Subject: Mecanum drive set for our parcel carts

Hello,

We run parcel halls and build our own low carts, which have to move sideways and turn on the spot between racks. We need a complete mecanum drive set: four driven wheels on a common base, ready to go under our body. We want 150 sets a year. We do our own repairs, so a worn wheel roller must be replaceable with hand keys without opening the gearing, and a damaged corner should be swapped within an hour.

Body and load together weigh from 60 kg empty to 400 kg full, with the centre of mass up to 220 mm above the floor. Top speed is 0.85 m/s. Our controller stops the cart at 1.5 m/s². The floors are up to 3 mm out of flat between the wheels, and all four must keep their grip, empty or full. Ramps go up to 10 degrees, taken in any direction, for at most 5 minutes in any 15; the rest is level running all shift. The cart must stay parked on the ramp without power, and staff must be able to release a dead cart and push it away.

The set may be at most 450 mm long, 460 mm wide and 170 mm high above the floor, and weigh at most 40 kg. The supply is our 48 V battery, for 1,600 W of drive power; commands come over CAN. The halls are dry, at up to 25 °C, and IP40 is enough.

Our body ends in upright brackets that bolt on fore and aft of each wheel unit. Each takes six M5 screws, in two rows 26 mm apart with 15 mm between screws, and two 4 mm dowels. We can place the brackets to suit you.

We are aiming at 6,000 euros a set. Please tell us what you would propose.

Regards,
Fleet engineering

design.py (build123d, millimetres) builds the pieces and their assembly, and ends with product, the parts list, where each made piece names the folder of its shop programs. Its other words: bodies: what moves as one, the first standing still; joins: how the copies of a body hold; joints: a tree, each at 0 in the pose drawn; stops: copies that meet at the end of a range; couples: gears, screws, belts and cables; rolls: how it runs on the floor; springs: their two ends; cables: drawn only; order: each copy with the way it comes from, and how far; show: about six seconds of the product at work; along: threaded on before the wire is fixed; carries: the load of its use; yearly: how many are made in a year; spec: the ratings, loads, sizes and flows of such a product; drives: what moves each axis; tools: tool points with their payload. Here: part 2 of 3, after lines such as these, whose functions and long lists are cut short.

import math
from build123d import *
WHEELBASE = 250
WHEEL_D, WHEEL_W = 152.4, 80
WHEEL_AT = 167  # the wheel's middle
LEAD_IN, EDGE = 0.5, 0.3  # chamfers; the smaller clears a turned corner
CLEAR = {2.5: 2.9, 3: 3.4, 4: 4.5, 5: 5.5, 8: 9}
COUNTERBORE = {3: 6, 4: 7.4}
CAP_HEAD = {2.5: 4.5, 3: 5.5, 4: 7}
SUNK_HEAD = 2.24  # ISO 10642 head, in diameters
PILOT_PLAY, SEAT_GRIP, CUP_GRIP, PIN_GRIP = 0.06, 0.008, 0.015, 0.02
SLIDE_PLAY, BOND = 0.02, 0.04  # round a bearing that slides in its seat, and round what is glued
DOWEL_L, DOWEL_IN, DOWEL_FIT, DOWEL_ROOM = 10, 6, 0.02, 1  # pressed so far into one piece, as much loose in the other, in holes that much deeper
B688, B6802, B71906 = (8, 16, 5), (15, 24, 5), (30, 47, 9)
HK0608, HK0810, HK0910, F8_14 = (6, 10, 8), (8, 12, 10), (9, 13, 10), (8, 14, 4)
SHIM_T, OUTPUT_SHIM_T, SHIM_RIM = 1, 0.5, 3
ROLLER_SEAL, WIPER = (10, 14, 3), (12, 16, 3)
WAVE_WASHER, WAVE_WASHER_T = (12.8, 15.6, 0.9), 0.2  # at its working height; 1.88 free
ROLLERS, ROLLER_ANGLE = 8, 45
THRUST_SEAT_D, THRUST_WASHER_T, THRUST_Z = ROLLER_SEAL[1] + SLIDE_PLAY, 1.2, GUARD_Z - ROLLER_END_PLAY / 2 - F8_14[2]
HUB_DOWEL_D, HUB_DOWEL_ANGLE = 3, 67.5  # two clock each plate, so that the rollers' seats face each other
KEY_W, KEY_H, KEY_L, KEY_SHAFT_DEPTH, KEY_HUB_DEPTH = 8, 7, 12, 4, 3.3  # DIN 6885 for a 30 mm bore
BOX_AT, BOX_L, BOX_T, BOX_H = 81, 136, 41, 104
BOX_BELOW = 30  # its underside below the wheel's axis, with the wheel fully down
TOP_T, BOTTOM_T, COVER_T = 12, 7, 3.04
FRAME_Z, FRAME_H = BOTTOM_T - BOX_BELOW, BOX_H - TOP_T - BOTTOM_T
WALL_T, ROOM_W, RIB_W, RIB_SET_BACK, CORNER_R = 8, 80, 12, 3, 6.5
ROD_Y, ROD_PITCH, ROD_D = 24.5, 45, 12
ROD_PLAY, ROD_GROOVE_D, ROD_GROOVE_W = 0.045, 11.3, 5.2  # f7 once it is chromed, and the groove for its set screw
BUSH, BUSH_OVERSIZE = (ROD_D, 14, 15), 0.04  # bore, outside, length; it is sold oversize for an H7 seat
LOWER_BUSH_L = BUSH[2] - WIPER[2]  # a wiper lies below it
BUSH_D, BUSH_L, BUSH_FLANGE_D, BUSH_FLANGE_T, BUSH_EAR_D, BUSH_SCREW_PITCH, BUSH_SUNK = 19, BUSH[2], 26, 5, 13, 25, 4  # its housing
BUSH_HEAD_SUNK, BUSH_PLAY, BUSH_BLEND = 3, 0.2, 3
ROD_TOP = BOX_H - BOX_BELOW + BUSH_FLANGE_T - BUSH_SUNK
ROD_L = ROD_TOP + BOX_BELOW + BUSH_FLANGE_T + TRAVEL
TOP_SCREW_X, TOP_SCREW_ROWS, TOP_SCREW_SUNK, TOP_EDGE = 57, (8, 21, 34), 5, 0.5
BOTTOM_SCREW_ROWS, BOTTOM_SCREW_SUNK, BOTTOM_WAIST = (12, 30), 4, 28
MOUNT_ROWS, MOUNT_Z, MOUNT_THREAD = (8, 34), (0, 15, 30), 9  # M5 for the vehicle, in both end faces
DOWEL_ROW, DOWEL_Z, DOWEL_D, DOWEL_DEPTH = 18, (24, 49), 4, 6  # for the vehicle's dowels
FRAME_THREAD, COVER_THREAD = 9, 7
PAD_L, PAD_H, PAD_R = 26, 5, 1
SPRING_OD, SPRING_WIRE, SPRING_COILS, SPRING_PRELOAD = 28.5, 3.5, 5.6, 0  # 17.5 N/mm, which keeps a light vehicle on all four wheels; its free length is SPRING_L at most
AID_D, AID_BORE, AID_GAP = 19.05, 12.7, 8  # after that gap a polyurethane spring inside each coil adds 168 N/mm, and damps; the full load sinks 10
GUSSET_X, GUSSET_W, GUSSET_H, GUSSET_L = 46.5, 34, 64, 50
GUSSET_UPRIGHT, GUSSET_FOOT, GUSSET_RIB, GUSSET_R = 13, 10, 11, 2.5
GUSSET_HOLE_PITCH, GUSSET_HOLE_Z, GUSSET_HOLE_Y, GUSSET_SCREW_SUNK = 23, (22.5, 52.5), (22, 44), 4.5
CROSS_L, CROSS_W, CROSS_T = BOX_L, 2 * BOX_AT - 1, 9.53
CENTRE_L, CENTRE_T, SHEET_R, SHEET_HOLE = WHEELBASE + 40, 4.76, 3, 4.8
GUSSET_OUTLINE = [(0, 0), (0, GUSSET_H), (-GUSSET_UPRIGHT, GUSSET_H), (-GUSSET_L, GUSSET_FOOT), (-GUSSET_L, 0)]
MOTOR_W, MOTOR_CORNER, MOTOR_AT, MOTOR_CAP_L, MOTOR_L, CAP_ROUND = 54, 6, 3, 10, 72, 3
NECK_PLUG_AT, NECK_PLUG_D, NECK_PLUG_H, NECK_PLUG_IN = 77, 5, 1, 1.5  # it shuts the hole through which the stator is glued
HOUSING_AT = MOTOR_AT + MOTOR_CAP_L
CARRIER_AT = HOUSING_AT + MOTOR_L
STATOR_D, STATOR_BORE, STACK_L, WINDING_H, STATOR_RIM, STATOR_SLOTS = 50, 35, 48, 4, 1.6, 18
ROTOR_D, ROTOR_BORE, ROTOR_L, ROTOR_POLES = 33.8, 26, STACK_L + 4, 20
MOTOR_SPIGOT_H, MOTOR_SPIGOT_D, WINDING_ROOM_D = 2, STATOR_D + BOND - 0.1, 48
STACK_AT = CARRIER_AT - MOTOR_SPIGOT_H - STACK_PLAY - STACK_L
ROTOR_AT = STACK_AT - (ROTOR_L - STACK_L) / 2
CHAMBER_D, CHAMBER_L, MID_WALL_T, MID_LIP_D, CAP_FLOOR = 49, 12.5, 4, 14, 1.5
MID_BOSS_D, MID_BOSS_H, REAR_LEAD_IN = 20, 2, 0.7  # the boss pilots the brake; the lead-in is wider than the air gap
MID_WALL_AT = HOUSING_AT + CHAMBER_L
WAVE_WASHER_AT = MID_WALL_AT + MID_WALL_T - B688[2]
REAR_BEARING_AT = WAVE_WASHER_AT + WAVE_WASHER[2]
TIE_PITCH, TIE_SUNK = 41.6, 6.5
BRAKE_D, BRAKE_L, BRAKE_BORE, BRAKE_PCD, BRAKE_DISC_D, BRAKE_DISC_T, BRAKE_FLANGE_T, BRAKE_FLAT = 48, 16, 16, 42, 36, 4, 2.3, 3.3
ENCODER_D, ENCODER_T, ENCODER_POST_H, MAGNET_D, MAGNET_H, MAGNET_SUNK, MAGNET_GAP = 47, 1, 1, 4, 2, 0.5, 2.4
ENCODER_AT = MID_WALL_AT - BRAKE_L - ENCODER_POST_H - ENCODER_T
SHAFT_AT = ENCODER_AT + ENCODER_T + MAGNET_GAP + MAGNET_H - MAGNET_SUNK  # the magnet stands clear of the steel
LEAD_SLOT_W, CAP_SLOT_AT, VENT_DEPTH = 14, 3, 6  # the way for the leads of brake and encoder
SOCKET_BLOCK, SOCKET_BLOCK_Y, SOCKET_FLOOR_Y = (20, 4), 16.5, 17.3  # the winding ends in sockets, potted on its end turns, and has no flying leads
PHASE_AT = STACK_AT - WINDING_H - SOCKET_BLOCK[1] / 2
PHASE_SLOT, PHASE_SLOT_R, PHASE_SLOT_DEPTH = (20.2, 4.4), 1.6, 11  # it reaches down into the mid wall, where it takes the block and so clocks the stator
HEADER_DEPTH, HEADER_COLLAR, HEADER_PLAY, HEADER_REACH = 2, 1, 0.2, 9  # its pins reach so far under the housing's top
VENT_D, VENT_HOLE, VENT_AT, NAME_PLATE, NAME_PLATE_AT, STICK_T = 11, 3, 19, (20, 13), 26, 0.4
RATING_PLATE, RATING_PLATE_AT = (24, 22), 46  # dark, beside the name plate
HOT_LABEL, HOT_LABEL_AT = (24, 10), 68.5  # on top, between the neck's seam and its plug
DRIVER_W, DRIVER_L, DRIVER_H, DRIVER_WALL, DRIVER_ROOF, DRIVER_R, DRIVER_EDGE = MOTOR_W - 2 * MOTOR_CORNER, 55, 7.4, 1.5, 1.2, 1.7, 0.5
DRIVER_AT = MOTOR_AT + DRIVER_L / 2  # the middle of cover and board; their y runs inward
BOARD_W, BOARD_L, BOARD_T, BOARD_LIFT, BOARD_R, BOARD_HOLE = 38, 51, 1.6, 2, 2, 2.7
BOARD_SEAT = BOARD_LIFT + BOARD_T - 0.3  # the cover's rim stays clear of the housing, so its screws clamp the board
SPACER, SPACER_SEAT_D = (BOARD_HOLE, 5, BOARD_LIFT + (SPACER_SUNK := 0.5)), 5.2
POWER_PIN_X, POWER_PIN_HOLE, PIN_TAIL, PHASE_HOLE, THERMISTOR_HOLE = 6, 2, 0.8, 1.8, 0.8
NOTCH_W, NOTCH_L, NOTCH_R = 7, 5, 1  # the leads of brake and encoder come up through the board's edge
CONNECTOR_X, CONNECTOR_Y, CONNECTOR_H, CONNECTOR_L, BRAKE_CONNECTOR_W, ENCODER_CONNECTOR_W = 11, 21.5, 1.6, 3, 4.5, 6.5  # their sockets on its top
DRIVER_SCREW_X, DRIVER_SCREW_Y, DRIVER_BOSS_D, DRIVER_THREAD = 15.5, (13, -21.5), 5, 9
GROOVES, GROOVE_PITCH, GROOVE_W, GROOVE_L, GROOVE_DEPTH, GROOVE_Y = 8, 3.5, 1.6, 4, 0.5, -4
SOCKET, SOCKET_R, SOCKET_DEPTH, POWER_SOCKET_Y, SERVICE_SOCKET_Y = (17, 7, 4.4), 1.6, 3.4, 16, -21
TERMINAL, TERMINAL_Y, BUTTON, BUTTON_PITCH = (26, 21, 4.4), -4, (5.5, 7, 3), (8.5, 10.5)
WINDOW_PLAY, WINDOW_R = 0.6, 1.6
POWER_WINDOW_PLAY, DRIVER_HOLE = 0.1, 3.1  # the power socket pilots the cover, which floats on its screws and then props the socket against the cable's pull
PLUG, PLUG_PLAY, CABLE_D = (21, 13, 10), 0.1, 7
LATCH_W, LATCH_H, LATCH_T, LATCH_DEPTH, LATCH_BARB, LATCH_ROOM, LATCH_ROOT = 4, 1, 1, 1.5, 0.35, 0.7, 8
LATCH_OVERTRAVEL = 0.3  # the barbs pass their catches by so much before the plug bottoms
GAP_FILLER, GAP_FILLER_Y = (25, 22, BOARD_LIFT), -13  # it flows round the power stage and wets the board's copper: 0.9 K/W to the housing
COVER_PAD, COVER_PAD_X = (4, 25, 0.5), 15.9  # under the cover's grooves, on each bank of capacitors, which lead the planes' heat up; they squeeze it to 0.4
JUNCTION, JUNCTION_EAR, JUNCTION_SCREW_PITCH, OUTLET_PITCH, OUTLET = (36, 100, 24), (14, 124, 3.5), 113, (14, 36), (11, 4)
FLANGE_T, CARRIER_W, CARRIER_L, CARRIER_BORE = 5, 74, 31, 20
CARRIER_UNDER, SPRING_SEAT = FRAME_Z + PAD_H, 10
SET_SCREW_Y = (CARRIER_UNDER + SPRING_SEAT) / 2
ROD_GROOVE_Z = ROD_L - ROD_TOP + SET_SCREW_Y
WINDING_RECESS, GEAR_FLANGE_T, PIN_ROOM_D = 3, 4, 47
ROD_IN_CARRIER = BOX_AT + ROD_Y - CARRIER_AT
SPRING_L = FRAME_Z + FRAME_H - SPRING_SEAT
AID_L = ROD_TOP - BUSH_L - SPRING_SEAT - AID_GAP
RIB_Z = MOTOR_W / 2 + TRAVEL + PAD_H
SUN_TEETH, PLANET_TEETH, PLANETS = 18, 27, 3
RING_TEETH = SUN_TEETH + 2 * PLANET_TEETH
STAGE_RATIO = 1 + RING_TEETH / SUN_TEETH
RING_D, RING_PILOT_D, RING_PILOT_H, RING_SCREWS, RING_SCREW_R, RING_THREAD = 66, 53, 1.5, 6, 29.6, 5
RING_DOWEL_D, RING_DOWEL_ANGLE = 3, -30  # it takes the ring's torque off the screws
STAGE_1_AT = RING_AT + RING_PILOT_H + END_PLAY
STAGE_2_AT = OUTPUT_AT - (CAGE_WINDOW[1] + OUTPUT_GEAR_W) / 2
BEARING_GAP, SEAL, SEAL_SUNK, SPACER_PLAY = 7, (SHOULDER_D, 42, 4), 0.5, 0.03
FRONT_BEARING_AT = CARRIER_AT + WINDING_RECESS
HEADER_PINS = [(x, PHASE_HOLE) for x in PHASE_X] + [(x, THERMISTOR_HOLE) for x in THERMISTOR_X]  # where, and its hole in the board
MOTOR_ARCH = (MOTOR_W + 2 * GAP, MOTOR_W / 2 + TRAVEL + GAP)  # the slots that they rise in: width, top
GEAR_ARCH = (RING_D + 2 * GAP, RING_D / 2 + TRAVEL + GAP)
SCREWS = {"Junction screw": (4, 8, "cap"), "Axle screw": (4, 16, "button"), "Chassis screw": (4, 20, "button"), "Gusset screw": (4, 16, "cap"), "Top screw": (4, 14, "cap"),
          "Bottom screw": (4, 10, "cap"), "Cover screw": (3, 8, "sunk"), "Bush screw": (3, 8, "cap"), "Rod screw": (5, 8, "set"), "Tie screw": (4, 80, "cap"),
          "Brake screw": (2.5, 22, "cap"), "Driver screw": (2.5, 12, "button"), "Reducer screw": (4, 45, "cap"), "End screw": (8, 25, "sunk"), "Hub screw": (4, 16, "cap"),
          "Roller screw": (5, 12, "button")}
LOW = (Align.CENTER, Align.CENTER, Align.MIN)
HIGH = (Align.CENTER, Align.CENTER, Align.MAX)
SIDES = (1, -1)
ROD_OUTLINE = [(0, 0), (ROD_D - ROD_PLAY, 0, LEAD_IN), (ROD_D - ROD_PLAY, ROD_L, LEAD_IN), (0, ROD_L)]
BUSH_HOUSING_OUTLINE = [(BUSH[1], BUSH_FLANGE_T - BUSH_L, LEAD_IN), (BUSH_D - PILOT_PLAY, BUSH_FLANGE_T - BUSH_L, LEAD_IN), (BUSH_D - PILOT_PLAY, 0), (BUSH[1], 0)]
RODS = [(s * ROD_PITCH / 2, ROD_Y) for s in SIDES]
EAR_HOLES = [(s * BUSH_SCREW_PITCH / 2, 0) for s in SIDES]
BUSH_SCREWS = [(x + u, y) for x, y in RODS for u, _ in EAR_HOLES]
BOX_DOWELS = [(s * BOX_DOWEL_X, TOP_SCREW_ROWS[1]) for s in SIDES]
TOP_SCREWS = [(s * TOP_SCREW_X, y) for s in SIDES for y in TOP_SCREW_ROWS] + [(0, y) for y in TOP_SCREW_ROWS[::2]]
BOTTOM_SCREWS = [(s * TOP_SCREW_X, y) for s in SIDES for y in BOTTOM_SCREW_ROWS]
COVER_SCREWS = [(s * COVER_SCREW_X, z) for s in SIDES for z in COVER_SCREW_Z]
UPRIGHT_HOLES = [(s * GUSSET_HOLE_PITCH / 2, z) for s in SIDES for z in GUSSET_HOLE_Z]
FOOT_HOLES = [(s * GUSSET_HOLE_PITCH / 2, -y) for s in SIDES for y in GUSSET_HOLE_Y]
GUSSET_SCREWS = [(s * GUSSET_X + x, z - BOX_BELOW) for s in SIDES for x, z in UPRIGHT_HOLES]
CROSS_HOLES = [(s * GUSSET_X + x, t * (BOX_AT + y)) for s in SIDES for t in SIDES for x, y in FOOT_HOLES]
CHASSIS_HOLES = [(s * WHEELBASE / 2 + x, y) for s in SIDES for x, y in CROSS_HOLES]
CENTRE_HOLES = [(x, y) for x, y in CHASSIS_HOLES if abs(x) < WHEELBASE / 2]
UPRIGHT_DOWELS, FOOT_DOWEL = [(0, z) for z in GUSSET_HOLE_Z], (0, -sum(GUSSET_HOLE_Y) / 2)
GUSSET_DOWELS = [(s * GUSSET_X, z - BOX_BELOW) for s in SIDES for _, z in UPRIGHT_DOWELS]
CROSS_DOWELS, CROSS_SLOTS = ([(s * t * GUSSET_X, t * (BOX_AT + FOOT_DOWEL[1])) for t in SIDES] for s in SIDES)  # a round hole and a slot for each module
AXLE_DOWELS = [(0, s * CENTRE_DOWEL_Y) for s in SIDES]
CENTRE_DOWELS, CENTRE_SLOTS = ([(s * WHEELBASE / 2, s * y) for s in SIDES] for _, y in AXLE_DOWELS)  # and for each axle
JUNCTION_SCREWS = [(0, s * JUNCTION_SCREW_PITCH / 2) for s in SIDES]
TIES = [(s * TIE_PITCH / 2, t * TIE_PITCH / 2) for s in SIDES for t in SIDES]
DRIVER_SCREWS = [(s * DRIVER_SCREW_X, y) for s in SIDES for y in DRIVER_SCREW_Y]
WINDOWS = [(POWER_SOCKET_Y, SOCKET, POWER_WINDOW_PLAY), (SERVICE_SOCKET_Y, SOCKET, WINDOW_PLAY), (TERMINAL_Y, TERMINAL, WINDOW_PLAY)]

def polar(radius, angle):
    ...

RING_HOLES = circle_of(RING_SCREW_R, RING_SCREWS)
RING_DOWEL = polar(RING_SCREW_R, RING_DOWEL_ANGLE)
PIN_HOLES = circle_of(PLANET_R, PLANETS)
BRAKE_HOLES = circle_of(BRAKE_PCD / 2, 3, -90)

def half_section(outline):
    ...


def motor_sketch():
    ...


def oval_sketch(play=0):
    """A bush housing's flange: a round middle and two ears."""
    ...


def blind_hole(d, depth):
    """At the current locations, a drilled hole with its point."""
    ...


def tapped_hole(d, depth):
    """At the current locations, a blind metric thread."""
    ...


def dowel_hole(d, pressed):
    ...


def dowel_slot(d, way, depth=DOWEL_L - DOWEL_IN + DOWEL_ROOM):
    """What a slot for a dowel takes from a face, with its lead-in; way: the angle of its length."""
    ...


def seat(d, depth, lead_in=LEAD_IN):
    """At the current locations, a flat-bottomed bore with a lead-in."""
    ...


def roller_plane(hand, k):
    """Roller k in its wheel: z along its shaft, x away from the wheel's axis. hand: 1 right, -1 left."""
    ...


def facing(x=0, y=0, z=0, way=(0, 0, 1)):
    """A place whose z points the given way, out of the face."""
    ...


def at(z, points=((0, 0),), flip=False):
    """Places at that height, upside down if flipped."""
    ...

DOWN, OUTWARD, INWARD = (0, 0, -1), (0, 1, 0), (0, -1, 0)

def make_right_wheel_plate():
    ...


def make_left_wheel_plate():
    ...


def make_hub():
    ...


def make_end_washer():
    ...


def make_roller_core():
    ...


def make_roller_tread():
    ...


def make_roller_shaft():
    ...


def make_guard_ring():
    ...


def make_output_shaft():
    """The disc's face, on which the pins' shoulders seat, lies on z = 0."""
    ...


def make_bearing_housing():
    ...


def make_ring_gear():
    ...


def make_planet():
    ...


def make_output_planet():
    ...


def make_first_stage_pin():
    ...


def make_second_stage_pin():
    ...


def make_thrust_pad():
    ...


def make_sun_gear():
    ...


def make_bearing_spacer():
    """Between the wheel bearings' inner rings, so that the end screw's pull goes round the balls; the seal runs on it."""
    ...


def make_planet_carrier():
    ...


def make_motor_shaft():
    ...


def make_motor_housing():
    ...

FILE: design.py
def make_motor_cap():
    with BuildPart() as cap:
        extrude(motor_sketch(), MOTOR_CAP_L)
        fillet(cap.faces().sort_by(Axis.Z)[0].edges(), CAP_ROUND)
        with Locations((0, 0, CAP_FLOOR)):
            Cylinder(CHAMBER_D / 2, MOTOR_CAP_L, align=LOW, mode=Mode.SUBTRACT)
        with Locations((0, 0, CAP_SLOT_AT)):
            Box(LEAD_SLOT_W, MOTOR_W, MOTOR_CAP_L, align=(Align.CENTER, Align.MIN, Align.MIN), mode=Mode.SUBTRACT)  # brake and encoder leads
        with Locations([facing(x, y, 0, DOWN) for x, y in TIES]):
            CounterBoreHole(CLEAR[4] / 2, COUNTERBORE[4] / 2, TIE_SUNK, MOTOR_CAP_L)
    return cap.part


def driver_room_sketch():
    """The room under the driver cover, with a boss standing in from the wall at each screw."""
    with BuildSketch() as room:
        Rectangle(DRIVER_W - 2 * DRIVER_WALL, DRIVER_L - 2 * DRIVER_WALL)
        for x, y in DRIVER_SCREWS:
            with Locations((math.copysign(DRIVER_W / 2, x), y)):
                SlotCenterToCenter(DRIVER_W - 2 * DRIVER_SCREW_X, DRIVER_BOSS_D, mode=Mode.SUBTRACT)
        with Locations([(s * DRIVER_W / 2, -DRIVER_L / 2) for s in SIDES]):  # the front bosses fill their corners
            Rectangle(DRIVER_W - 2 * DRIVER_SCREW_X + DRIVER_BOSS_D, DRIVER_L + 2 * DRIVER_SCREW_Y[1], mode=Mode.SUBTRACT)
        walls = lambda v: abs(v.X) > DRIVER_W / 2 - DRIVER_WALL - 0.01 or abs(v.Y) > DRIVER_L / 2 - DRIVER_WALL - 0.01
        fillet([v for v in room.vertices() if walls(v)], DRIVER_R)
    return room.sketch


def make_driver_cover():
    with BuildPart() as cover:
        Box(DRIVER_W, DRIVER_L, DRIVER_H, align=LOW)
        chamfer(cover.faces().sort_by(Axis.Z)[-1].edges(), DRIVER_EDGE)
        with BuildSketch():
            RectangleRounded(DRIVER_W - 2 * DRIVER_WALL, DRIVER_L - 2 * DRIVER_WALL, DRIVER_R)
        extrude(amount=BOARD_SEAT, mode=Mode.SUBTRACT)
        extrude(driver_room_sketch(), DRIVER_H - DRIVER_ROOF, dir=(0, 0, 1), mode=Mode.SUBTRACT)
        with BuildSketch():
            for y, (w, l, _), play in WINDOWS:
                with Locations((0, y)):
                    RectangleRounded(w + 2 * play, l + 2 * play, WINDOW_R)
        extrude(amount=DRIVER_H, mode=Mode.SUBTRACT)
        with BuildSketch(Plane.XY.offset(DRIVER_H)):  # cooling grooves along both edges
            with Locations((0, GROOVE_Y)):
                with GridLocations(DRIVER_W, GROOVE_PITCH, 2, GROOVES):
                    SlotCenterToCenter(2 * GROOVE_L, GROOVE_W)
        extrude(amount=-GROOVE_DEPTH, mode=Mode.SUBTRACT)
        with Locations(DRIVER_SCREWS):
            Hole(DRIVER_HOLE / 2)
    return cover.part


def make_driver_board():
    with BuildPart() as board:
        with BuildSketch():
            RectangleRounded(BOARD_W, BOARD_L, BOARD_R)
            with Locations(DRIVER_SCREWS):
                Circle(BOARD_HOLE / 2, mode=Mode.SUBTRACT)
            with Locations([(s * POWER_PIN_X, POWER_SOCKET_Y) for s in SIDES]):
                Circle(POWER_PIN_HOLE / 2, mode=Mode.SUBTRACT)
            for x, hole in HEADER_PINS:
                with Locations((x, DRIVER_AT - PHASE_AT)):
                    Circle(hole / 2, mode=Mode.SUBTRACT)
            with Locations((0, BOARD_L / 2)):
                RectangleRounded(NOTCH_W, 2 * NOTCH_L, NOTCH_R, mode=Mode.SUBTRACT)
        extrude(amount=BOARD_T)
    return board.part


# ---------------------------------------------------------------- suspension
def web_sketch():
    """The web between the springs, seen from above; it blends into both flanges."""
    with BuildSketch(Plane.XZ) as web:
        with Locations((0, FLANGE_T + CARRIER_L / 2)):
            Rectangle(RIB_W + 2 * CORNER_R, CARRIER_L)
            with GridLocations(RIB_W + CARRIER_W, 0, 2, 1):
                RectangleRounded(CARRIER_W, CARRIER_L, CORNER_R, mode=Mode.SUBTRACT)
    return web.sketch


def make_slide_carrier():
    """Motor shield, slide block and reducer flange in one."""
    gear_face = FLANGE_T + CARRIER_L + GEAR_FLANGE_T
    with BuildPart() as carrier:
        extrude(motor_sketch(), FLANGE_T)
        with BuildSketch(Plane.XY.offset(FLANGE_T)):
            with Locations((0, CARRIER_UNDER)):
                Rectangle(CARRIER_W, SPRING_SEAT - CARRIER_UNDER, align=(Align.CENTER, Align.MIN))
        extrude(amount=CARRIER_L)
        extrude(web_sketch(), MOTOR_W / 2, dir=OUTWARD)  # meets the bump pad
        with Locations((0, 0, gear_face)):
            Cylinder(RING_D / 2, GEAR_FLANGE_T, align=HIGH)
            Cylinder((RING_PILOT_D - PILOT_PLAY) / 2, RING_PILOT_H, align=LOW)
        Cylinder(MOTOR_SPIGOT_D / 2, MOTOR_SPIGOT_H, align=HIGH)
        ends = carrier.faces().sort_by(Axis.Z)
        chamfer(ends[0].edges() + ends[-1].edges(), EDGE)
        with Locations(facing(0, 0, -MOTOR_SPIGOT_H, DOWN)):
            Cylinder(WINDING_ROOM_D / 2, MOTOR_SPIGOT_H + WINDING_RECESS, align=HIGH, mode=Mode.SUBTRACT)
        with Locations(facing(0, 0, WINDING_RECESS, DOWN)):
            seat(B6802[1], B6802[2])
        Hole(CARRIER_BORE / 2)
        with Locations((0, 0, gear_face)):
            Cylinder(PIN_ROOM_D / 2, RING_PILOT_H, align=LOW, mode=Mode.SUBTRACT)  # for the heads of the planets' pins
        with Locations(TIES):
            Cylinder(4 / 2, FLANGE_T, align=LOW, mode=Mode.SUBTRACT)  # M4, through
        with Locations([(x, y, gear_face) for x, y in RING_HOLES]):
            tapped_hole(4, RING_THREAD)
        with Locations((*RING_DOWEL, gear_face)):
            dowel_hole(RING_DOWEL_D, pressed=True)
        with Locations([facing(x, CARRIER_UNDER, ROD_IN_CARRIER, INWARD) for x, _ in RODS]):
            Cylinder(ROD_D / 2, SPRING_SEAT - CARRIER_UNDER, align=HIGH, mode=Mode.SUBTRACT)
        with Locations([facing(s * CARRIER_W / 2, SET_SCREW_Y, ROD_IN_CARRIER, (s, 0, 0)) for s in SIDES]):
            Cylinder(5 / 2, (CARRIER_W - ROD_PITCH) / 2, align=HIGH, mode=Mode.SUBTRACT)  # M5, onto the rod
    return carrier.part


def make_guide_rod():
    with BuildPart() as rod:
        revolve(half_section(ROD_OUTLINE), Axis.Z)
        with BuildSketch(Plane.XZ):
            with Locations((ROD_GROOVE_D / 2, ROD_GROOVE_Z)):
                Rectangle(ROD_D, ROD_GROOVE_W, align=(Align.MIN, Align.CENTER))
        revolve(axis=Axis.Z, mode=Mode.SUBTRACT)
    return rod.part


def make_bush_housing():
    """The flange's seat lies on z = 0, the spigot below it."""
    with BuildPart() as housing:
        revolve(half_section(BUSH_HOUSING_OUTLINE), Axis.Z)
        extrude(oval_sketch(), BUSH_FLANGE_T)
        Hole(BUSH[1] / 2)
        with Locations([(x, y, BUSH_FLANGE_T) for x, y in EAR_HOLES]):
            CounterBoreHole(CLEAR[3] / 2, COUNTERBORE[3] / 2, BUSH_HEAD_SUNK, BUSH_FLANGE_T)
    return housing.part


def make_lower_bush_housing():
    plain = make_bush_housing()
    with BuildPart() as housing:
        add(plain)
        with Locations((0, 0, BUSH_FLANGE_T)):
            seat(WIPER[1], WIPER[2], EDGE)
    return housing.part


def make_spring_aid():
    with BuildPart() as aid:
        Cylinder(AID_D / 2, AID_L, align=LOW)
        Hole(AID_BORE / 2)
    return aid.part


def make_stop_pad():
    with BuildPart() as pad:
        with BuildSketch():
            RectangleRounded(RIB_W, PAD_L, PAD_R)
        extrude(amount=PAD_H)
    return pad.part


def make_spring():
    with BuildPart() as spring:
        Cylinder(SPRING_OD / 2, SPRING_L, align=LOW)
        Hole(SPRING_OD / 2 - SPRING_WIRE)
    return spring.part


def arch_sketch(width, top):
    """A slot that is open below, up to that height above the wheel's axis."""
    with BuildSketch() as arch:
        with Locations((0, top)):
            RectangleRounded(width, 2 * BOX_H, CORNER_R, align=(Align.CENTER, Align.MAX))
    return arch.sketch


def frame_room_sketch():
    """The room for carrier and springs, seen from the wheel: open above and below, round a rib for the bump pad."""
    with BuildSketch() as room:
        Rectangle(ROOM_W, 2 * BOX_H)
        with Locations((0, RIB_Z)):
            Rectangle(RIB_W, BOX_H, align=(Align.CENTER, Align.MIN), mode=Mode.SUBTRACT)
    return room.sketch


def make_box_frame():
    """Origin: on the inner face, where the wheel's axis passes."""
    top = FRAME_Z + FRAME_H
    with BuildPart() as frame:
        with Locations((0, 0, FRAME_Z)):
            Box(BOX_L, BOX_T, FRAME_H, align=(Align.CENTER, Align.MIN, Align.MIN))
        extrude(Plane.XZ.offset(-BOX_T) * frame_room_sketch(), BOX_T - WALL_T, dir=INWARD, mode=Mode.SUBTRACT)
        with Locations((0, BOX_T, 0)):
            Box(ROOM_W, 2 * RIB_SET_BACK, 2 * BOX_H, mode=Mode.SUBTRACT)
        extrude(Plane.XZ * arch_sketch(*MOTOR_ARCH), WALL_T, dir=OUTWARD, mode=Mode.SUBTRACT)
        with Locations([(x, y, top) for x, y in TOP_SCREWS] + [facing(x, y, FRAME_Z, DOWN) for x, y in BOTTOM_SCREWS]):
            tapped_hole(4, FRAME_THREAD)
        with Locations([(x, y, top) for x, y in BOX_DOWELS] + [facing(x, y, FRAME_Z, DOWN) for x, y in BOX_DOWELS] + [facing(x, 0, z, INWARD) for x, z in GUSSET_DOWELS]):
            dowel_hole(DOWEL_D, pressed=True)
        with Locations([facing(x, 0, z, INWARD) for x, z in GUSSET_SCREWS if abs(x) > ROOM_W / 2]):
            tapped_hole(4, FRAME_THREAD)
        with Locations([facing(x, 0, z, INWARD) for x, z in GUSSET_SCREWS if abs(x) < ROOM_W / 2]):
            Cylinder(4 / 2, WALL_T, align=HIGH, mode=Mode.SUBTRACT)  # M4, through
        with Locations([facing(x, BOX_T, z, OUTWARD) for x, z in COVER_SCREWS]):
            tapped_hole(3, COVER_THREAD)
        for s in SIDES:
            with Locations([facing(s * BOX_L / 2, y, z, (s, 0, 0)) for y in MOUNT_ROWS for z in MOUNT_Z]):
                tapped_hole(5, MOUNT_THREAD)
            with Locations([facing(s * BOX_L / 2, DOWEL_ROW, z, (s, 0, 0)) for z in DOWEL_Z]):
                blind_hole(DOWEL_D, DOWEL_DEPTH)
    return frame.part


def make_box_top():
    with BuildPart() as top:
        Box(BOX_L, BOX_T, TOP_T, align=(Align.CENTER, Align.MIN, Align.MIN))
        chamfer(top.faces().sort_by(Axis.Z)[-1].edges(), TOP_EDGE)
        for x, y in RODS:
            extrude(Pos(x, y, TOP_T) * oval_sketch(BUSH_PLAY), BUSH_SUNK, dir=DOWN, mode=Mode.SUBTRACT)
        with Locations([(x, y, TOP_T - BUSH_SUNK) for x, y in RODS]):
            seat(BUSH_D, TOP_T)
        with Locations(BUSH_SCREWS):
            Hole(3 / 2)  # M3, through
        with Locations([(x, y, TOP_T) for x, y in TOP_SCREWS]):
            CounterBoreHole(CLEAR[4] / 2, COUNTERBORE[4] / 2, TOP_SCREW_SUNK)
        with Locations(facing(*BOX_DOWELS[0], 0, DOWN)):
            dowel_hole(DOWEL_D, pressed=False)
        add(Pos(*BOX_DOWELS[1]) * Rot(180, 0, 0) * dowel_slot(DOWEL_D, 0), mode=Mode.SUBTRACT)
    return top.part


def bottom_sketch():
    """The bottom plate is waisted, to pass between the carrier's flanges."""
    with BuildSketch() as outline:
        Rectangle(BOX_L, BOX_T, align=(Align.CENTER, Align.MIN))
        with Locations([(0, ROD_Y + s * (BOTTOM_WAIST + BOX_T) / 2) for s in SIDES]):
            RectangleRounded(MOTOR_ARCH[0], BOX_T, CORNER_R, mode=Mode.SUBTRACT)
    return outline.sketch


def make_box_bottom():
    with BuildPart() as bottom:
        extrude(bottom_sketch(), BOTTOM_T)
        with Locations([facing(x, y, 0, DOWN) for x, y in RODS]):
            seat(BUSH_D, BOTTOM_T)
        with Locations(BUSH_SCREWS):
            Hole(3 / 2)  # M3, through
        with Locations([facing(x, y, 0, DOWN) for x, y in BOTTOM_SCREWS]):
            CounterBoreHole(CLEAR[4] / 2, COUNTERBORE[4] / 2, BOTTOM_SCREW_SUNK)
        with Locations((*BOX_DOWELS[0], BOTTOM_T)):
            dowel_hole(DOWEL_D, pressed=False)
        add(Pos(*BOX_DOWELS[1], BOTTOM_T) * dowel_slot(DOWEL_D, 0), mode=Mode.SUBTRACT)
    return bottom.part


def cover_sketch():
    with BuildSketch() as outline:
        with Locations((0, -BOX_BELOW)):
            Rectangle(BOX_L, BOX_H, align=(Align.CENTER, Align.MIN))
        add(arch_sketch(*GEAR_ARCH), mode=Mode.SUBTRACT)
    return outline.sketch


def make_box_cover():
    with BuildPart() as cover:
        extrude(cover_sketch(), COVER_T)
        with Locations([(x, y, COVER_T) for x, y in COVER_SCREWS]):
            CounterSinkHole(CLEAR[3] / 2, 3 * SUNK_HEAD / 2, counter_sink_angle=90)
    return cover.part


# ---------------------------------------------------------------- chassis
def gusset_corner_sketch():
    """The room beside the rib, between upright and foot."""
    with BuildSketch(Plane.YZ) as corner:
        with Locations((-GUSSET_UPRIGHT, GUSSET_FOOT)):
            RectangleRounded(2 * GUSSET_H, 2 * GUSSET_H, GUSSET_R, align=(Align.MAX, Align.MIN))
    return corner.sketch


def make_gusset():
    """Origin: in the middle of the edge where box and cross plate meet."""
    with BuildPart() as gusset:
        with BuildSketch(Plane.YZ):
            Polygon(GUSSET_OUTLINE, align=None)
        extrude(amount=GUSSET_W / 2, both=True)
        for s in SIDES:
            extrude(Pos(s * GUSSET_RIB / 2) * gusset_corner_sketch(), GUSSET_W, dir=(s, 0, 0), mode=Mode.SUBTRACT)
        with Locations([facing(x, -GUSSET_UPRIGHT, z, INWARD) for x, z in UPRIGHT_HOLES]):
            CounterBoreHole(CLEAR[4] / 2, COUNTERBORE[4] / 2, GUSSET_SCREW_SUNK, GUSSET_UPRIGHT)
        with Locations(FOOT_HOLES):
            Cylinder(4 / 2, GUSSET_FOOT, align=LOW, mode=Mode.SUBTRACT)  # M4, through
        with Locations(facing(0, 0, GUSSET_HOLE_Z[0], OUTWARD)):
            dowel_hole(DOWEL_D, pressed=False)
        add(Pos(0, 0, GUSSET_HOLE_Z[1]) * Rot(-90, 0, 0) * dowel_slot(DOWEL_D, 90), mode=Mode.SUBTRACT)
        with Locations(facing(*FOOT_DOWEL, 0, DOWN)):
            dowel_hole(DOWEL_D, pressed=True)
    return gusset.part

def make_cross_plate():
    with BuildPart() as plate:
        with BuildSketch():
            RectangleRounded(CROSS_L, CROSS_W, SHEET_R)
            with Locations(CROSS_HOLES):
                Circle(SHEET_HOLE / 2, mode=Mode.SUBTRACT)
            with Locations(AXLE_DOWELS):
                Circle((DOWEL_D - DOWEL_FIT) / 2, mode=Mode.SUBTRACT)
        extrude(amount=CROSS_T)
        with Locations(at(CROSS_T, CROSS_DOWELS)):
            seat(DOWEL_D + DOWEL_FIT, CROSS_T, EDGE)
        for place in at(CROSS_T, CROSS_SLOTS):
            add(place * dowel_slot(DOWEL_D, 0, CROSS_T), mode=Mode.SUBTRACT)
    return plate.part


def make_centre_plate():
    with BuildPart() as plate:
        with BuildSketch():
            RectangleRounded(CENTRE_L, CROSS_W, SHEET_R)
            with Locations(CENTRE_HOLES):
                Circle(SHEET_HOLE / 2, mode=Mode.SUBTRACT)
            with Locations(JUNCTION_SCREWS):
                Circle(4 / 2, mode=Mode.SUBTRACT)  # M4, through
        extrude(amount=CENTRE_T)
        with Locations(at(CENTRE_T, CENTRE_DOWELS)):
            seat(DOWEL_D + DOWEL_FIT, CENTRE_T, EDGE)
        for place in at(CENTRE_T, CENTRE_SLOTS):
            add(place * dowel_slot(DOWEL_D, 90, CENTRE_T), mode=Mode.SUBTRACT)
    return plate.part


# ---------------------------------------------------------------- bought parts
def make_washer(bore, outside, thick):
    with BuildPart() as washer:
        Cylinder(outside / 2, thick, align=LOW)
        Hole(bore / 2)
    return washer.part


def make_inner_ring(bore, outside, width):
    with BuildPart() as ring:
        revolve(half_section([(bore, 0, EDGE), (shoulder := bore + 0.32 * (outside - bore), 0), (shoulder, width), (bore, width, EDGE)]), Axis.Z)
    return ring.part


def make_outer_ring(bore, outside, width):
    """With the balls and their seals, which lie a little below the face."""
    with BuildPart() as ring:
        revolve(half_section([(inside := bore + 0.33 * (outside - bore), 0.3), (lip := bore + 0.7 * (outside - bore), 0.3), (lip, 0), (outside, 0, EDGE), (outside, width, EDGE), (lip, width), (lip, width - 0.3), (inside, width - 0.3)]), Axis.Z)
    return ring.part


def make_screw(d, length, head):
    """head: "cap" ISO 4762, "button" ISO 7380, "sunk" ISO 10642 or "set" ISO 4026."""
    top = {"cap": [(d, 0), (CAP_HEAD[d], 0), (CAP_HEAD[d], d, d / 10), (0, d)] if head == "cap" else [],
           "button": [(d, 0), (1.88 * d, 0), (1.88 * d, 0.1 * d), (1.55 * d, 0.35 * d), (d, 0.55 * d), (0, 0.55 * d)],
           "sunk": [(d, (d - SUNK_HEAD * d) / 2), (SUNK_HEAD * d, 0), (0, 0)],
           "set": [(d, 0), (0, 0)]}[head]
    with BuildPart() as screw:
        revolve(half_section([(0, -length), (d, -length, 0.12 * d), *top]), Axis.Z)
        with BuildSketch(Plane.XY.offset(top[-1][1])):
            RegularPolygon(d * {"cap": 0.38, "set": 0.25}.get(head, 0.31), 6, major_radius=False)
        extrude(amount=-0.4 * d, mode=Mode.SUBTRACT)
    return screw.part


def make_round(d, high):
    with BuildPart() as part:
        Cylinder(d / 2, high, align=LOW)
    return part.part


def make_dowel(d):
    with BuildPart() as dowel:
        Cylinder(d / 2, DOWEL_L, align=LOW)
        chamfer(dowel.edges().filter_by(GeomType.CIRCLE), EDGE)
    return dowel.part


def make_block(size):
    with BuildPart() as block:
        Box(*size, align=LOW)
    return block.part


def make_neck_plug():
    with BuildPart() as plug:
        Cylinder(NECK_PLUG_D / 2, NECK_PLUG_H, align=LOW)
        fillet(plug.faces().sort_by(Axis.Z)[-1].edges(), NECK_PLUG_H - EDGE)
        Cylinder((VENT_HOLE - BOND) / 2, NECK_PLUG_IN, align=HIGH)
    return plug.part


def make_guide_bush(length):
    bore, outside, _ = BUSH
    with BuildPart() as bush:
        revolve(half_section([(bore, 0, 0.2), (outside + BUSH_OVERSIZE, 0, EDGE), (outside + BUSH_OVERSIZE, length, EDGE), (bore, length, 0.2)]), Axis.Z)
    return bush.part


def make_thrust_bearing():
    """The housing washer, on z = 0, with the balls in their cage."""
    bore, outside, high = F8_14
    balls, middle = high - 2 * THRUST_WASHER_T, (bore + outside) / 2
    with BuildPart() as bearing:
        revolve(half_section([(bore + 0.2, 0), (outside, 0), (outside, THRUST_WASHER_T), (middle + balls, THRUST_WASHER_T), (middle + balls, high - THRUST_WASHER_T),
                              (middle - balls, high - THRUST_WASHER_T), (middle - balls, THRUST_WASHER_T), (bore + 0.2, THRUST_WASHER_T)]), Axis.Z)
    return bearing.part


def make_wave_washer():
    bore, outside, high = WAVE_WASHER
    wave = (high - WAVE_WASHER_T) / 2
    rims = [Edge.make_spline([(*polar(d / 2, a), wave + wave * math.cos(math.radians(3 * a))) for a in range(0, 360, 10)], periodic=True) for d in (bore, outside)]
    with BuildPart() as washer:
        extrude(Face.make_surface_from_curves(*rims), amount=WAVE_WASHER_T, dir=(0, 0, 1))
    return washer.part


def make_motor_header():
    """Its collar lies on z = 0; its pins plug into the stator below, and the board plugs on above."""
    w, l = PHASE_SLOT
    with BuildPart() as header:
        with BuildSketch():
            RectangleRounded(w - HEADER_PLAY, l - HEADER_PLAY, PHASE_SLOT_R)
        extrude(amount=-HEADER_DEPTH)
        with BuildSketch():
            RectangleRounded(w + 2 * HEADER_COLLAR, l + 2 * HEADER_COLLAR, PHASE_SLOT_R)
        extrude(amount=HEADER_COLLAR)
        for x, hole in HEADER_PINS:
            with Locations((x, 0, -HEADER_REACH)):
                Cylinder(hole / 2, HEADER_REACH + BOARD_LIFT + BOARD_T - 0.1, align=LOW)
        chamfer(header.edges().group_by(Axis.Z)[0] + header.edges().group_by(Axis.Z)[-1], HEADER_PLAY)
    return header.part


def make_lip_seal(bore, outside, width):
    """Its open side lies at z = 0."""
    wall = (outside - bore) / 7
    with BuildPart() as seal:
        revolve(half_section([(outside - 2 * wall, 0), (outside, 0, EDGE), (outside, width, EDGE), (bore + 2 * wall, width), (bore, 1.5 * wall), (bore + 1.5 * wall, wall / 2),
                              (bore + 3 * wall, wall), (bore + 3 * wall, width - wall), (outside - 2 * wall, width - wall)]), Axis.Z)
    return seal.part


def make_stator_stack():
    with BuildPart() as stack:
        revolve(half_section([(STATOR_BORE, 0), (STATOR_D, 0, EDGE), (STATOR_D, STACK_L), (STATOR_BORE, STACK_L)]), Axis.Z)
        with PolarLocations(STATOR_BORE / 2, STATOR_SLOTS):
            Box(2.4, 1.2, STACK_L, align=LOW, mode=Mode.SUBTRACT)  # slot mouths
    return stack.part


def make_stator_winding():
    """The end turns at one end of the stack."""
    inner, outer = STATOR_BORE + 2.6, STATOR_D - 2 * STATOR_RIM
    with BuildPart() as winding:
        revolve(half_section([(inner, 0), (outer, 0), (outer, WINDING_H, 1.2), (inner, WINDING_H, 1.2)]), Axis.Z)
    return winding.part


def make_stator_sockets():
    """The block in which the winding and its thermistor end. Its five spring sockets open upward, and float by 0.3."""
    rim = STATOR_D / 2 - STATOR_RIM
    with BuildPart() as block:
        with BuildSketch(Plane.XZ.offset(-SOCKET_BLOCK_Y)):
            RectangleRounded(*SOCKET_BLOCK, PHASE_SLOT_R)
        extrude(amount=rim, dir=OUTWARD)
        Cylinder(rim, 2 * SOCKET_BLOCK[1], mode=Mode.INTERSECT)
        for x, hole in HEADER_PINS:
            with Locations(facing(x, SOCKET_FLOOR_Y, 0, OUTWARD)):
                Cylinder(hole / 2, rim, align=LOW, mode=Mode.SUBTRACT)
    return block.part


def make_magnet_rotor():
    with BuildPart() as rotor:
        revolve(half_section([(ROTOR_BORE, 0, EDGE), (ROTOR_D, 0), (ROTOR_D, ROTOR_L), (ROTOR_BORE, ROTOR_L)]), Axis.Z)
        with PolarLocations(ROTOR_D / 2, ROTOR_POLES):
            Box(4, 0.5, ROTOR_L, align=LOW, mode=Mode.SUBTRACT)  # between the magnets
    return rotor.part


def make_brake_body():
    """Flange, spacers, armature and coil. The flange bolts on at z = 0."""
    with BuildPart() as body:
        revolve(half_section([(MID_BOSS_D + PILOT_PLAY, 0, EDGE), (BRAKE_D, 0), (BRAKE_D, BRAKE_L), (BRAKE_BORE, BRAKE_L), (BRAKE_BORE, slot := BRAKE_FLANGE_T + BRAKE_DISC_T + 0.1), (BRAKE_DISC_D + 1, slot),
                              (BRAKE_DISC_D + 1, BRAKE_FLANGE_T - 0.1), (MID_BOSS_D + PILOT_PLAY, BRAKE_FLANGE_T - 0.1)]), Axis.Z)
        with Locations([(x, -y) for x, y in BRAKE_HOLES]):
            Hole(CLEAR[2.5] / 2)
    return body.part


def make_brake_disc():
    """Both discs on their hub, as one."""
    with BuildPart() as disc:
        with Locations((0, 0, BRAKE_FLANGE_T)):
            Cylinder(BRAKE_DISC_D / 2, BRAKE_DISC_T, align=LOW)
            Cylinder(BRAKE_BORE / 2 - 1, 2 * BRAKE_DISC_T, align=LOW)
        with BuildSketch():
            Circle(B688[0] / 2)
            split(bisect_by=Plane.YZ.offset(BRAKE_FLAT + PILOT_PLAY), keep=Keep.BOTTOM)
        extrude(amount=BRAKE_L, mode=Mode.SUBTRACT)
    return disc.part


def make_encoder():
    """A round board on three posts, with its chip toward the magnet."""
    with BuildPart() as encoder:
        Cylinder(ENCODER_D / 2, ENCODER_T, align=LOW)
        with Locations((0, 0, ENCODER_T)):
            Box(5, 4.4, 1, align=LOW)
            with Locations(BRAKE_HOLES):
                Cylinder(2.2, ENCODER_POST_H, align=LOW)
        with Locations(BRAKE_HOLES):
            Hole(CLEAR[2.5] / 2)
    return encoder.part


def make_terminal_buttons():
    """Six push buttons on the strip that joins them inside the block."""
    with BuildPart() as buttons:
        with Locations((0, 0, TERMINAL[2] - 2)):
            Box(2 * BUTTON_PITCH[0], BUTTON_PITCH[1], 0.5, align=LOW)
            with GridLocations(*BUTTON_PITCH, 3, 2):
                Box(*BUTTON, align=LOW)
    return buttons.part


def make_terminal_block():
    buttons = make_terminal_buttons()
    with BuildPart() as block:
        Box(*TERMINAL, align=LOW)
        add(buttons, mode=Mode.SUBTRACT)
    return block.part


def make_socket():
    w, l, h = SOCKET
    with BuildPart() as socket:
        with BuildSketch():
            RectangleRounded(w, l, SOCKET_R)
        extrude(amount=h)
        chamfer(socket.faces().sort_by(Axis.Z)[-1].edges(), EDGE)
        with Locations((0, 0, h)):
            Box(w - 2, l - 2, SOCKET_DEPTH, align=HIGH, mode=Mode.SUBTRACT)
        with Locations((w / 4, l / 2 - 1.5, 0)):
            Box(2, 1, h, align=LOW)  # the key
        with Locations((-w / 8, 0, h - LATCH_DEPTH)):
            Box(LATCH_W + 0.4, l, LATCH_OVERTRAVEL + LATCH_H + 0.2, align=HIGH, mode=Mode.SUBTRACT)  # windows for the plug's catches
    return socket.part


def make_power_socket():
    """With the tails of its two power pins."""
    shell = make_socket()
    with BuildPart() as socket:
        add(shell)
        with GridLocations(2 * POWER_PIN_X, 0, 2, 1):
            Cylinder(POWER_PIN_HOLE / 2 - 0.1, BOARD_T + PIN_TAIL, align=HIGH)
    return socket.part


def make_plug():
    """It bottoms on its socket's rim, at z = 0, and touches nothing else. A squeeze on both arms frees it."""
    w, l, h = SOCKET
    nose, side, foot, barb = (l - 2 - PLUG_PLAY) / 2, PLUG[1] / 2, EDGE + LATCH_T, LATCH_DEPTH + LATCH_OVERTRAVEL
    room = [(nose - LATCH_T - LATCH_ROOM, -h), (side, -h), (side, LATCH_ROOT), (side - LATCH_T - LATCH_ROOM, LATCH_ROOT), (side - LATCH_T - LATCH_ROOM, foot + EDGE), (nose - LATCH_T - LATCH_ROOM, foot + EDGE)]
    arm = [(nose - LATCH_T, -barb - LATCH_H), (nose - PLUG_PLAY, -barb - LATCH_H), (l / 2 - 1 + LATCH_BARB, -barb), (nose, -barb), (nose, EDGE), (side, EDGE),
           (side, LATCH_ROOT), (side - LATCH_T, LATCH_ROOT), (side - LATCH_T, foot), (nose - LATCH_T, foot)]
    with BuildPart() as plug:
        with Locations((0, 0, EDGE)):
            Box(*PLUG, align=LOW)
        chamfer(plug.faces().sort_by(Axis.Z)[-1].edges(), 1)
        with BuildSketch():
            RectangleRounded(w, l, SOCKET_R)
        extrude(amount=EDGE)
        Box(w - 2 - PLUG_PLAY, 2 * nose, SOCKET_DEPTH - LATCH_OVERTRAVEL, align=HIGH)
        chamfer(plug.faces().sort_by(Axis.Z)[0].edges(), EDGE)
        with Locations((w / 4, l / 2 - 1, 0)):
            Box(2.2, 2.2, SOCKET_DEPTH, align=HIGH, mode=Mode.SUBTRACT)  # the key's way
        for outline, width, mode in ((room, LATCH_W + 2 * EDGE, Mode.SUBTRACT), (arm, LATCH_W, Mode.ADD)):
            with BuildSketch(Plane.YZ.offset(-w / 8)):
                Polygon(outline, align=None)
                mirror(about=Plane.YZ)
            extrude(amount=width / 2, both=True, mode=mode)
    return plug.part


def make_junction_block():
    w, l, h = JUNCTION
    with BuildPart() as block:
        Box(w, l, h, align=LOW)
        fillet(block.edges().filter_by(Axis.Z), 3)
        chamfer(block.faces().sort_by(Axis.Z)[-1].edges(), 1)
        with BuildSketch():
            SlotOverall(JUNCTION_EAR[1], JUNCTION_EAR[0], rotation=90)
        extrude(amount=JUNCTION_EAR[2])
        with Locations(JUNCTION_SCREWS):
            Hole(CLEAR[4] / 2)
        with Locations((0, 0, h)):
            Box(20, 12, 8, align=HIGH, mode=Mode.SUBTRACT)  # the vehicle's socket
            with GridLocations(*OUTLET_PITCH, 2, 2):
                Cylinder(OUTLET[0] / 2, OUTLET[1], align=LOW)
    return block.part


# ---------------------------------------------------------------- assembly
MODULES = {  # which end, which side, the rollers' hand, the wheel's angle
    "front right": (1, -1, -1, 32), "rear left": (-1, 1, -1, 41), "front left": (1, 1, 1, 4), "rear right": (-1, -1, 1, 25)}
PLATE_Z = WHEEL_D / 2 - BOX_BELOW - CROSS_T
BOXES = [Pos(end * WHEELBASE / 2, 0, WHEEL_D / 2) * Rot(0, 0, 90 - 90 * side) for end, side, _, _ in MODULES.values()]
AXLE = Plane((0, 0, 0), (-1, 0, 0), OUTWARD).location
AXLES = [box * AXLE for box in BOXES]
ON_BOARD = Pos(0, MOTOR_W / 2 + BOARD_LIFT + BOARD_T, DRIVER_AT) * Rot(-90, 0, 0)  # the board's top, in the axle frame
PLANET_TURN = -RING_TEETH / PLANET_TEETH  # on its pin, for one turn of its carrier


def turned(ratio):
    """The axle frames, turned with a part that goes so many times as fast as the wheel."""
    return [axle * Rot(0, 0, ratio * angle) for axle, (*_, angle) in zip(AXLES, MODULES.values())]


def each(frames, *places):
    return [frame * place for frame in frames for place in places]


def both_ends(z):
    return [*at(z), *at(-z, flip=True)]


WHEELS, CARRIERS, ROTORS = turned(1), turned(STAGE_RATIO), turned(STAGE_RATIO**2)
WHEEL_MIDDLES = each(WHEELS, *at(WHEEL_AT))
ROLLER_PLACES = [middle * roller_plane(hand, k).location for middle, (_, _, hand, _) in zip(WHEEL_MIDDLES, MODULES.values()) for k in range(ROLLERS)]
FIRST_PLANETS, OUTPUT_PLANETS = ([frame * Pos(x, y, z) * Rot(0, 0, k * 360 / PLANETS + PLANET_TURN * ratio * angle) for frame, (*_, angle) in zip(frames, MODULES.values()) for k, (x, y) in enumerate(PIN_HOLES)]
                                 for frames, z, ratio in ((CARRIERS, STAGE_1_AT, STAGE_RATIO), (WHEELS, STAGE_2_AT, 1)))
CROSS_PLACES = [Pos(end * WHEELBASE / 2, 0, PLATE_Z) for end in SIDES]
INNER_FACES = each(BOXES, Pos(0, BOX_AT, 0))
GUSSET_PLACES = each(INNER_FACES, *at(-BOX_BELOW, [(s * GUSSET_X, 0) for s in SIDES]))
TOP_BUSHES, LOWER_BUSHES = each(INNER_FACES, *at(ROD_TOP - BUSH_FLANGE_T, RODS)), each(INNER_FACES, *at(-BOX_BELOW, RODS, flip=True))
BOARD_TOPS = each(AXLES, ON_BOARD)

if __name__ == "__main__":
    left_plate, right_plate, hub, end_washer = make_left_wheel_plate(), make_right_wheel_plate(), make_hub(), make_end_washer()
    core, tread, roller_shaft, guard = make_roller_core(), make_roller_tread(), make_roller_shaft(), make_guard_ring()
    output_shaft, bearing_housing, ring_gear, sun, planet_carrier = make_output_shaft(), make_bearing_housing(), make_ring_gear(), make_sun_gear(), make_planet_carrier()
    planet, output_planet, first_pin, second_pin, thrust_pad = make_planet(), make_output_planet(), make_first_stage_pin(), make_second_stage_pin(), make_thrust_pad()
    motor_shaft, motor_housing, motor_cap, driver_cover, driver_board = make_motor_shaft(), make_motor_housing(), make_motor_cap(), make_driver_cover(), make_driver_board()
    slide_carrier, rod, spring, gusset, cross_plate = make_slide_carrier(), make_guide_rod(), make_spring(), make_gusset(), make_cross_plate()
    frame, top, bottom, cover = make_box_frame(), make_box_top(), make_box_bottom(), make_box_cover()
    inner, outer = ({size: make(*size) for size in (B688, B6802, B71906)} for make in (make_inner_ring, make_outer_ring))
    screw = {name: make_screw(*size) for name, size in SCREWS.items()}
    bush_housing, lower_housing, aid, pad, bearing_spacer = make_bush_housing(), make_lower_bush_housing(), make_spring_aid(), make_stop_pad(), make_bearing_spacer()
    bush, lower_bush, wave_washer, seal = make_guide_bush(BUSH_L), make_guide_bush(LOWER_BUSH_L), make_wave_washer(), {size: make_lip_seal(*size) for size in (SEAL, ROLLER_SEAL, WIPER)}
    needles, thrust, thrust_washer = {size: make_washer(size[0] + 0.02, *size[1:]) for size in (HK0608, HK0810, HK0910)}, make_thrust_bearing(), make_washer(F8_14[0] + 0.02, F8_14[1] - 0.2, THRUST_WASHER_T)
    shim = {size: make_washer(size[0] + 0.05, size[0] + 2 * SHIM_RIM, thick) for size, thick in ((HK0608, SHIM_T), (HK0810, OUTPUT_SHIM_T))}
    key, dowel = make_block((KEY_H, KEY_W, KEY_L)), {d: make_dowel(d) for d in (DOWEL_D, RING_DOWEL_D, HUB_DOWEL_D)}
    stack, winding, rotor, brake, brake_disc, encoder = make_stator_stack(), make_stator_winding(), make_magnet_rotor(), make_brake_body(), make_brake_disc(), make_encoder()
    stator_sockets, magnet, spacer, gap_filler, cover_pad = make_stator_sockets(), make_round(MAGNET_D, MAGNET_H), make_washer(*SPACER), make_block(GAP_FILLER), make_block(COVER_PAD)
    power_socket, socket, terminal, buttons, plug = make_power_socket(), make_socket(), make_terminal_block(), make_terminal_buttons(), make_plug()
    header, brake_connector, encoder_connector = make_motor_header(), *(make_block((CONNECTOR_L, w, CONNECTOR_H)) for w in (BRAKE_CONNECTOR_W, ENCODER_CONNECTOR_W))
    vent, name_plate, rating_plate, neck_plug = make_round(VENT_D, STICK_T), make_block((STICK_T, *NAME_PLATE)), make_block((STICK_T, *RATING_PLATE)), make_neck_plug()
    hot_label = make_block((HOT_LABEL[0], STICK_T, HOT_LABEL[1]))

    assembly = Compound(children=[
        Pos(0, 0, PLATE_Z - CENTRE_T) * make_centre_plate(),  # Centre plate-1
        Pos(0, 0, PLATE_Z) * make_junction_block(),  # Junction block-1
        *[p * screw["Junction screw"] for p in at(PLATE_Z + JUNCTION_EAR[2], JUNCTION_SCREWS)],  # Junction screw
        *[p * cross_plate for p in CROSS_PLACES],  # Cross plate
        *[p * dowel[DOWEL_D] for p in each(CROSS_PLACES, *at(DOWEL_IN, AXLE_DOWELS, flip=True))],  # Chassis dowel
        *[p * screw["Axle screw"] for p in at(PLATE_Z, [h for h in CHASSIS_HOLES if h not in CENTRE_HOLES], flip=True)],  # Axle screw
        *[p * screw["Chassis screw"] for p in at(PLATE_Z - CENTRE_T, CENTRE_HOLES, flip=True)],  # Chassis screw
        *[p * gusset for p in GUSSET_PLACES],  # Gusset
        *[p * dowel[DOWEL_D] for p in each(GUSSET_PLACES, *at(DOWEL_IN, [FOOT_DOWEL], flip=True))],  # Foot dowel
        *[p * screw["Gusset screw"] for p in each(GUSSET_PLACES, *[facing(x, GUSSET_SCREW_SUNK - GUSSET_UPRIGHT, z, INWARD) for x, z in UPRIGHT_HOLES])],  # Gusset screw
        *[p * frame for p in INNER_FACES],  # Box frame
        *[p * dowel[DOWEL_D] for p in each(INNER_FACES, *at(FRAME_Z + FRAME_H - DOWEL_IN, BOX_DOWELS), *at(FRAME_Z + DOWEL_IN, BOX_DOWELS, flip=True))],  # Box dowel
        *[p * dowel[DOWEL_D] for p in each(INNER_FACES, *[facing(x, DOWEL_IN, z, INWARD) for x, z in GUSSET_DOWELS])],  # Gusset dowel
        *[p * top for p in each(INNER_FACES, *at(FRAME_Z + FRAME_H))],  # Box top
        *[p * screw["Top screw"] for p in each(INNER_FACES, *at(BOX_H - BOX_BELOW - TOP_SCREW_SUNK, TOP_SCREWS))],  # Top screw
        *[p * bottom for p in each(INNER_FACES, *at(-BOX_BELOW))],  # Box bottom
        *[p * screw["Bottom screw"] for p in each(INNER_FACES, *at(BOTTOM_SCREW_SUNK - BOX_BELOW, BOTTOM_SCREWS, flip=True))],  # Bottom screw
        *[p * cover for p in each(AXLES, *at(BOX_AT + BOX_T))],  # Box cover
        *[p * screw["Cover screw"] for p in each(AXLES, *at(BOX_AT + BOX_T + COVER_T, COVER_SCREWS))],  # Cover screw
        *[p * bush_housing for p in TOP_BUSHES],  # Bush housing
        *[p * bush for p in each(TOP_BUSHES, *at(BUSH_FLANGE_T - BUSH_L))],  # Guide bush
        *[p * lower_housing for p in LOWER_BUSHES],  # Lower bush housing
        *[p * lower_bush for p in each(LOWER_BUSHES, *at(BUSH_FLANGE_T - BUSH_L))],  # Lower guide bush
        *[p * seal[WIPER] for p in each(LOWER_BUSHES, *at(BUSH_FLANGE_T, flip=True))],  # Rod wiper
        *[p * screw["Bush screw"] for p in each(TOP_BUSHES + LOWER_BUSHES, *at(BUSH_FLANGE_T - BUSH_HEAD_SUNK, EAR_HOLES))],  # Bush screw
        *[p * pad for p in each(INNER_FACES, Pos(0, ROD_Y, RIB_Z - PAD_H), Pos(0, ROD_Y, FRAME_Z))],  # Stop pad
        *[p * spring for p in each(INNER_FACES, *at(SPRING_SEAT, RODS))],  # Spring
        *[p * aid for p in each(INNER_FACES, *at(SPRING_SEAT, RODS))],  # Spring aid
        *[p * rod for p in each(INNER_FACES, *at(ROD_TOP - ROD_L, RODS))],  # Guide rod
        *[p * screw["Rod screw"] for p in each(INNER_FACES, *[facing(s * ((ROD_PITCH + ROD_GROOVE_D) / 2 + SCREWS["Rod screw"][1]), ROD_Y, SET_SCREW_Y, (s, 0, 0)) for s in SIDES])],  # Rod screw
        *[p * slide_carrier for p in each(AXLES, *at(CARRIER_AT))],  # Slide carrier
        *[p * motor_housing for p in each(AXLES, *at(HOUSING_AT))],  # Motor housing
        *[p * motor_cap for p in each(AXLES, *at(MOTOR_AT))],  # Motor cap
        *[p * screw["Tie screw"] for p in each(AXLES, *at(MOTOR_AT + TIE_SUNK, TIES, flip=True))],  # Tie screw
        *[p * stack for p in each(AXLES, *at(STACK_AT))],  # Stator
        *[p * winding for p in each(AXLES, *at(STACK_AT, flip=True), *at(STACK_AT + STACK_L))],  # Stator winding
        *[p * stator_sockets for p in each(AXLES, *at(PHASE_AT))],  # Stator sockets
        *[p * rotor for p in each(ROTORS, *at(ROTOR_AT))],  # Rotor
        *[p * motor_shaft for p in each(ROTORS, *at(SHAFT_AT))],  # Motor shaft
        *[p * wave_washer for p in each(AXLES, *at(WAVE_WASHER_AT))],  # Wave washer
        *[p * inner[B688] for p in each(AXLES, *at(REAR_BEARING_AT))],  # Rear bearing inner
        *[p * outer[B688] for p in each(AXLES, *at(REAR_BEARING_AT))],  # Rear bearing outer
        *[p * inner[B6802] for p in each(AXLES, *at(FRONT_BEARING_AT))],  # Front bearing inner
        *[p * outer[B6802] for p in each(AXLES, *at(FRONT_BEARING_AT))],  # Front bearing outer
        *[p * brake for p in each(AXLES, *at(MID_WALL_AT, flip=True))],  # Brake
        *[p * brake_disc for p in each(ROTORS, *at(MID_WALL_AT, flip=True))],  # Brake disc
        *[p * encoder for p in each(AXLES, *at(ENCODER_AT))],  # Encoder
        *[p * magnet for p in each(ROTORS, *at(SHAFT_AT + MAGNET_SUNK - MAGNET_H))],  # Encoder magnet
        *[p * screw["Brake screw"] for p in each(AXLES, *at(ENCODER_AT, BRAKE_HOLES, flip=True))],  # Brake screw
        *[p * vent for p in each(AXLES, facing(MOTOR_W / 2, 0, VENT_AT, (1, 0, 0)))],  # Vent
        *[p * neck_plug for p in each(AXLES, facing(0, MOTOR_W / 2, NECK_PLUG_AT, OUTWARD))],  # Neck plug
        *[p * name_plate for p in each(AXLES, Pos(-(MOTOR_W + STICK_T) / 2, 0, NAME_PLATE_AT - NAME_PLATE[1] / 2))],  # Name plate
        *[p * rating_plate for p in each(AXLES, Pos(-(MOTOR_W + STICK_T) / 2, 0, RATING_PLATE_AT - RATING_PLATE[1] / 2))],  # Rating plate
        *[p * hot_label for p in each(AXLES, Pos(0, (MOTOR_W + STICK_T) / 2, HOT_LABEL_AT - HOT_LABEL[1] / 2))],  # Hot label
        *[p * header for p in each(BOARD_TOPS, Pos(0, DRIVER_AT - PHASE_AT, -BOARD_T - BOARD_LIFT))],  # Motor header
        *[p * brake_connector for p in each(BOARD_TOPS, Pos(CONNECTOR_X, CONNECTOR_Y))],  # Brake connector
        *[p * encoder_connector for p in each(BOARD_TOPS, Pos(-CONNECTOR_X, CONNECTOR_Y))],  # Encoder connector
        *[p * gap_filler for p in each(BOARD_TOPS, *at(-BOARD_T - BOARD_LIFT, [(0, GAP_FILLER_Y)]))],  # Gap filler
        *[p * spacer for p in each(BOARD_TOPS, *at(-BOARD_T - SPACER[2], DRIVER_SCREWS))],  # Board spacer
        *[p * driver_board for p in each(BOARD_TOPS, *at(-BOARD_T))],  # Driver board
        *[p * power_socket for p in each(BOARD_TOPS, Pos(0, POWER_SOCKET_Y))],  # Power socket
        *[p * socket for p in each(BOARD_TOPS, Pos(0, SERVICE_SOCKET_Y))],  # Service socket
        *[p * terminal for p in each(BOARD_TOPS, Pos(0, TERMINAL_Y))],  # Terminal block
        *[p * buttons for p in each(BOARD_TOPS, Pos(0, TERMINAL_Y))],  # Terminal buttons
        *[p * driver_cover for p in each(BOARD_TOPS, *at(-BOARD_SEAT))],  # Driver cover
        *[p * cover_pad for p in each(BOARD_TOPS, *at(DRIVER_H - BOARD_SEAT - DRIVER_ROOF, [(s * COVER_PAD_X, GROOVE_Y) for s in SIDES], flip=True))],  # Cover pad
        *[p * screw["Driver screw"] for p in each(BOARD_TOPS, *at(DRIVER_H - BOARD_SEAT, DRIVER_SCREWS))],  # Driver screw
        *[p * plug for p in each(BOARD_TOPS, Pos(0, POWER_SOCKET_Y, SOCKET[2]))],  # Harness plug
